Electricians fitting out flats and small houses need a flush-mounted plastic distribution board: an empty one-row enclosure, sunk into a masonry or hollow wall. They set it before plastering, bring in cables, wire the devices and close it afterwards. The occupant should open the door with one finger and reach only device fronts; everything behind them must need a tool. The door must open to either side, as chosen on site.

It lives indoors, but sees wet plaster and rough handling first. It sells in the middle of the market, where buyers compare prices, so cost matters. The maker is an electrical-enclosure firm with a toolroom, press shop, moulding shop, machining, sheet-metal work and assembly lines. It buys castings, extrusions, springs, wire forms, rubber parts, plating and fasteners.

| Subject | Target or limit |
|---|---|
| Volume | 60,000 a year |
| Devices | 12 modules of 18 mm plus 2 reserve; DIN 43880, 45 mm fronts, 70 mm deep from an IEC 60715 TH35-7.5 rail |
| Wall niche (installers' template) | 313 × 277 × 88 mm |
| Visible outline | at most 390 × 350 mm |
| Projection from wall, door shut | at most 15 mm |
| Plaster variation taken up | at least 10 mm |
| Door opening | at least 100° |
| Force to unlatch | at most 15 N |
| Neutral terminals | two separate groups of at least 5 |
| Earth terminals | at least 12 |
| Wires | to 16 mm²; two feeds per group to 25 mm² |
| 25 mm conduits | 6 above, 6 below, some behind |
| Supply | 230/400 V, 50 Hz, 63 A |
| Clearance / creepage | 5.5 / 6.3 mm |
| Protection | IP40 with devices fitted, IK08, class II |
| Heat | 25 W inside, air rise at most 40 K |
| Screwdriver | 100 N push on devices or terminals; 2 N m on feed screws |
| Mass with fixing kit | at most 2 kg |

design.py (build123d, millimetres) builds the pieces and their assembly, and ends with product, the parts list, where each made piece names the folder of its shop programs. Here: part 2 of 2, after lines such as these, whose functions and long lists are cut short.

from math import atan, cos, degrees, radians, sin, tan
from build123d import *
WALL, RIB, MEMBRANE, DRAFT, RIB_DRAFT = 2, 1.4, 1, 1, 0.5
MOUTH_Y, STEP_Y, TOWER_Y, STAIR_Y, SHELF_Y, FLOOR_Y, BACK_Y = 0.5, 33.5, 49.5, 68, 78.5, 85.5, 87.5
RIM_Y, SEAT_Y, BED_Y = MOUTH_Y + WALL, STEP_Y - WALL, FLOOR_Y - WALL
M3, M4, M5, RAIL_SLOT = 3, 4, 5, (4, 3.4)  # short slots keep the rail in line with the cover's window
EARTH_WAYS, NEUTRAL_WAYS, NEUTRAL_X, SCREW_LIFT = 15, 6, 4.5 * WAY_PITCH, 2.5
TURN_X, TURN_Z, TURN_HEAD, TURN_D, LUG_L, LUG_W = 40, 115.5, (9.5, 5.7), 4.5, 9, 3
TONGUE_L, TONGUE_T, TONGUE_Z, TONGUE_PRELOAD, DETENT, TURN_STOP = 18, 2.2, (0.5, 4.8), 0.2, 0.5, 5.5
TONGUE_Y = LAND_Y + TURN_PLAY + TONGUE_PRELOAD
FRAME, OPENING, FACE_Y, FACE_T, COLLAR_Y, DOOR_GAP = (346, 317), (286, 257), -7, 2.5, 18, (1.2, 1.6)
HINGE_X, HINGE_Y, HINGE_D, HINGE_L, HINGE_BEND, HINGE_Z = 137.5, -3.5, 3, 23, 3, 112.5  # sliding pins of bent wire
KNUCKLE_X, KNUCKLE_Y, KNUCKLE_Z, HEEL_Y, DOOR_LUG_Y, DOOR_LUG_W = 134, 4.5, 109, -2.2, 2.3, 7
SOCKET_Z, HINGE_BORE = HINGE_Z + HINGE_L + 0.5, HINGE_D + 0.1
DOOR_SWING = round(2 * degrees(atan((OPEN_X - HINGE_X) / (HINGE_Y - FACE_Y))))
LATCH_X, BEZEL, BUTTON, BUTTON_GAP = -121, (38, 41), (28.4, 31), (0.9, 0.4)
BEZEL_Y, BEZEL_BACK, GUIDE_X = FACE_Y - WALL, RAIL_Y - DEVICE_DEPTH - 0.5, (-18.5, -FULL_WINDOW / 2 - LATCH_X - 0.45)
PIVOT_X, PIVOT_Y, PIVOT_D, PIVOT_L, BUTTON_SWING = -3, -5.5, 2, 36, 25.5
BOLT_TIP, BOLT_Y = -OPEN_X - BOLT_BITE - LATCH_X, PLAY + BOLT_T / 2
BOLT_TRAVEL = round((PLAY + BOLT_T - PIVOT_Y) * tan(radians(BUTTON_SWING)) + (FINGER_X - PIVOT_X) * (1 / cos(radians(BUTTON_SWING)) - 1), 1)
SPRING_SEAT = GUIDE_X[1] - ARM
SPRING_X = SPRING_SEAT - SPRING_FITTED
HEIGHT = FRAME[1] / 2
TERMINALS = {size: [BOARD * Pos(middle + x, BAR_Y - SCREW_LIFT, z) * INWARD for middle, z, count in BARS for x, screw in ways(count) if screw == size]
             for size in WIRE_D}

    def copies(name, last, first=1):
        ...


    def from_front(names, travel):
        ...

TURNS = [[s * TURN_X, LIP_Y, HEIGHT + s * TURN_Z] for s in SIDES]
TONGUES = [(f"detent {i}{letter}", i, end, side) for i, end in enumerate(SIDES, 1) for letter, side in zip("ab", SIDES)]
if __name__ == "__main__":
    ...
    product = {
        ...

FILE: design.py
        "joins": [
            # A frame clip's snap in the box is a ratchet; pressed one click past the plaster, the frame's border springs and keeps it tight
            *[[c, "Wall box-1", "snap"] for c in (*copies("Cable flange", 2), *copies("Frame clip", 4))],
            *[[c, "Frame-1", "snap"] for c in copies("Frame clip", 4)],
            *[[c, "Inner cover-1", "snap"] for c in copies("Cover fastener", 2)],
            ["Earth bar-1", "Earth holder-1", "snap"],
            *[[c, "Neutral holder-1", "snap"] for c in copies("Neutral bar", 2)],
            *[[c, "Door-1", "snap"] for c in copies("Hinge pin", 2)],
            ["Latch bezel-1", "Door-1", "snap"],
        ],
        "joints": [
            # The bolt only holds the door shut; open, it swings freely, and it can be pushed shut without the button
            {"name": "door", "type": "hinge", "on": "box", "moves": "door", "at": [HINGE_X, HINGE_Y, HEIGHT], "axis": [0, 0, 1],
             "range": [0, DOOR_SWING], "after": {"button": BUTTON_SWING}, "holds_by": ["Latch bolt-1", "Frame-1"]},
            {"name": "button", "type": "hinge", "on": "door", "moves": "button", "at": [LATCH_X + PIVOT_X, PIVOT_Y, HEIGHT], "axis": [0, 0, -1],
             "range": [0, BUTTON_SWING]},
            {"name": "bolt", "type": "slide", "on": "door", "moves": "bolt", "at": [LATCH_X, BOLT_Y, HEIGHT], "axis": [1, 0, 0],
             "range": [0, BOLT_TRAVEL]},
            # At 90 the cover, with its fasteners, draws straight off the devices, then 5 to the left past the open door's knuckles
            *[{"name": f"fastener {i}", "type": "hinge", "on": "box", "moves": f"fastener {i}", "at": at, "axis": [0, -1, 0],
               "range": [0, 90], "holds_by": [f"detent {i}a", f"Cover fastener-{i}"]} for i, at in enumerate(TURNS, 1)],
        ],
        "stops": [
            *[{"joint": "door", "at": at, "between": ["Door-1", "Frame-1"]} for at in (0, DOOR_SWING)],
            *[{"joint": "button", "at": at, "between": ["Latch button-1", "Latch bezel-1"]} for at in (0, BUTTON_SWING)],
            *[{"joint": f"fastener {i}", "at": at, "between": [f"Cover fastener-{i}", f"Cable flange-{i}"]} for i in (1, 2) for at in (0, 90)],
        ],
        "limbs": [{"name": name, "of": f"Cable flange-{i}", "range": [0, 3],
                   "box": list(zip(sorted((TURN_X + side * WALL, TURN_X + side * (TONGUE_L - 0.5))), (SEAT_Y, TONGUE_Y + 1),
                                   sorted((TURN_Z + side * (TONGUE_Z[1] + 0.5), TURN_Z)))),
                   "at": [end * (TURN_X + side * TONGUE_L), TONGUE_Y - TONGUE_T / 2, HEIGHT + end * (TURN_Z + side * sum(TONGUE_Z) / 2)],
                   "axis": [0, 0, end * side]} for name, i, end, side in TONGUES],
        "followers": [{"joint": "bolt", "between": ["Latch bolt-1", "Latch button-1"], "toward": -1},
                      *[{"joint": name, "between": [name, f"Cover fastener-{i}"], "toward": -1} for name, i, *_ in TONGUES]],
        "springs": [{"copy": "Latch spring-1", "from": ["bolt", [LATCH_X + SPRING_X, BOLT_Y, HEIGHT]], "to": ["door", [LATCH_X + SPRING_SEAT, BOLT_Y, HEIGHT]]}],
        "order": [
            {"put": ["Wall box-1"]},
            from_front(copies("Rail carrier", 2), 90),
            from_front(copies("Carrier screw", 4), 90),
            from_front(["Rail-1"], 90),
            from_front(copies("Rail screw", 2), 90),
            {"group": "earth", "steps": [{"put": ["Earth holder-1"]}, from_front(["Earth bar-1"], 20),
                                         from_front(copies("Terminal screw", EARTH_WAYS - 2), 20), from_front(copies("Feed screw", 2), 20)]},
            from_front(["@earth"], 90),
            {"group": "neutral", "steps": [{"put": ["Neutral holder-1"]}, from_front(copies("Neutral bar", 2), 20),
                                           from_front(copies("Terminal screw", len(TERMINALS[M4]), EARTH_WAYS - 1), 20), from_front(copies("Feed screw", 6, 3), 20)]},
            from_front(["@neutral"], 90),
            from_front(copies("Holder screw", 4), 90),
            from_front(copies("Cable flange", 2), 90),
            from_front(["Inner cover-1"], 40),
            *[{**from_front([f"Cover fastener-{i}"], 45), "turn": {"at": at, "axis": [0, -1, 0], "angle": 90}} for i, at in enumerate(TURNS, 1)],
            {"group": "latch", "steps": [
                {"put": ["Latch bezel-1"]},
                {"group": "sprung bolt", "steps": [{"put": ["Latch bolt-1"]}, {"put": ["Latch spring-1"], "from": [1, 0, 0], "travel": 15}]},
                {"put": ["@sprung bolt"], "from": [-1, 0, 0], "travel": 25},
                from_front(["Latch button-1"], 20),
                {"put": ["Button pin-1"], "from": [0, 0, 1], "travel": 45}]},
            {"group": "front", "steps": [
                {"put": ["Frame-1"]},
                from_front(copies("Frame clip", 4), 70),
                from_front(["Door-1"], 20),
                {"put": ["Hinge pin-1"], "path": [[0, 0, KNUCKLE_Z - SOCKET_Z], [0, 30, 0]]},
                {"put": ["Hinge pin-2"], "path": [[0, 0, SOCKET_Z - KNUCKLE_Z], [0, 30, 0]]},
                {"put": ["@latch"], "turn": {"at": [LATCH_X - BEZEL[0] / 2, FACE_Y, HEIGHT], "axis": [0, 0, -1], "angle": 45},
                 "path": [[0, -1, 0], [22, -22, 0]]}]},
            from_front(["@front"], 70),
        ],
        "show": [
            {"move": {"button": BUTTON_SWING}, "seconds": 0.6},
            {"move": {"door": 20}, "seconds": 0.4},
            {"move": {"door": DOOR_SWING, "button": 0}, "seconds": 1.3},
            {"move": {"fastener 1": 90, "fastener 2": 90}, "seconds": 0.8},
            {"move": {"fastener 1": 0, "fastener 2": 0}, "seconds": 0.8},
            {"move": {"door": 20, "button": BUTTON_SWING}, "seconds": 1.3},
            {"move": {"door": 0}, "seconds": 0.4},
            {"move": {"button": 0}, "seconds": 0.4},
        ],
        "carries": [{"on": ["Rail-1"], "newtons": 20}],
        "stands": False,
        "mounted": ["Wall box-1"],
        # The mass includes the loose kit, and IP40 holds only once devices or blanks fill the window
        "spec": {"size": [FRAME[0], BACK_Y - BEZEL_Y, FRAME[1]], "grams": 1600, "volts": 400, "amps": 63, "hz": 50, "ka": 6, "watts_lost": 25, "ip": "IP40",
                 "mates": [["Rail-1", "DIN rail"]],
                 "loads": [{"on": c, "newtons": 100, "way": [0, 1, 0]} for c in ("Rail-1", "Earth bar-1")],  # a screwdriver's push
                 "work": [{"drive": "button", "by": "finger", "out": "bolt", "travel": BOLT_TRAVEL}]},
    }
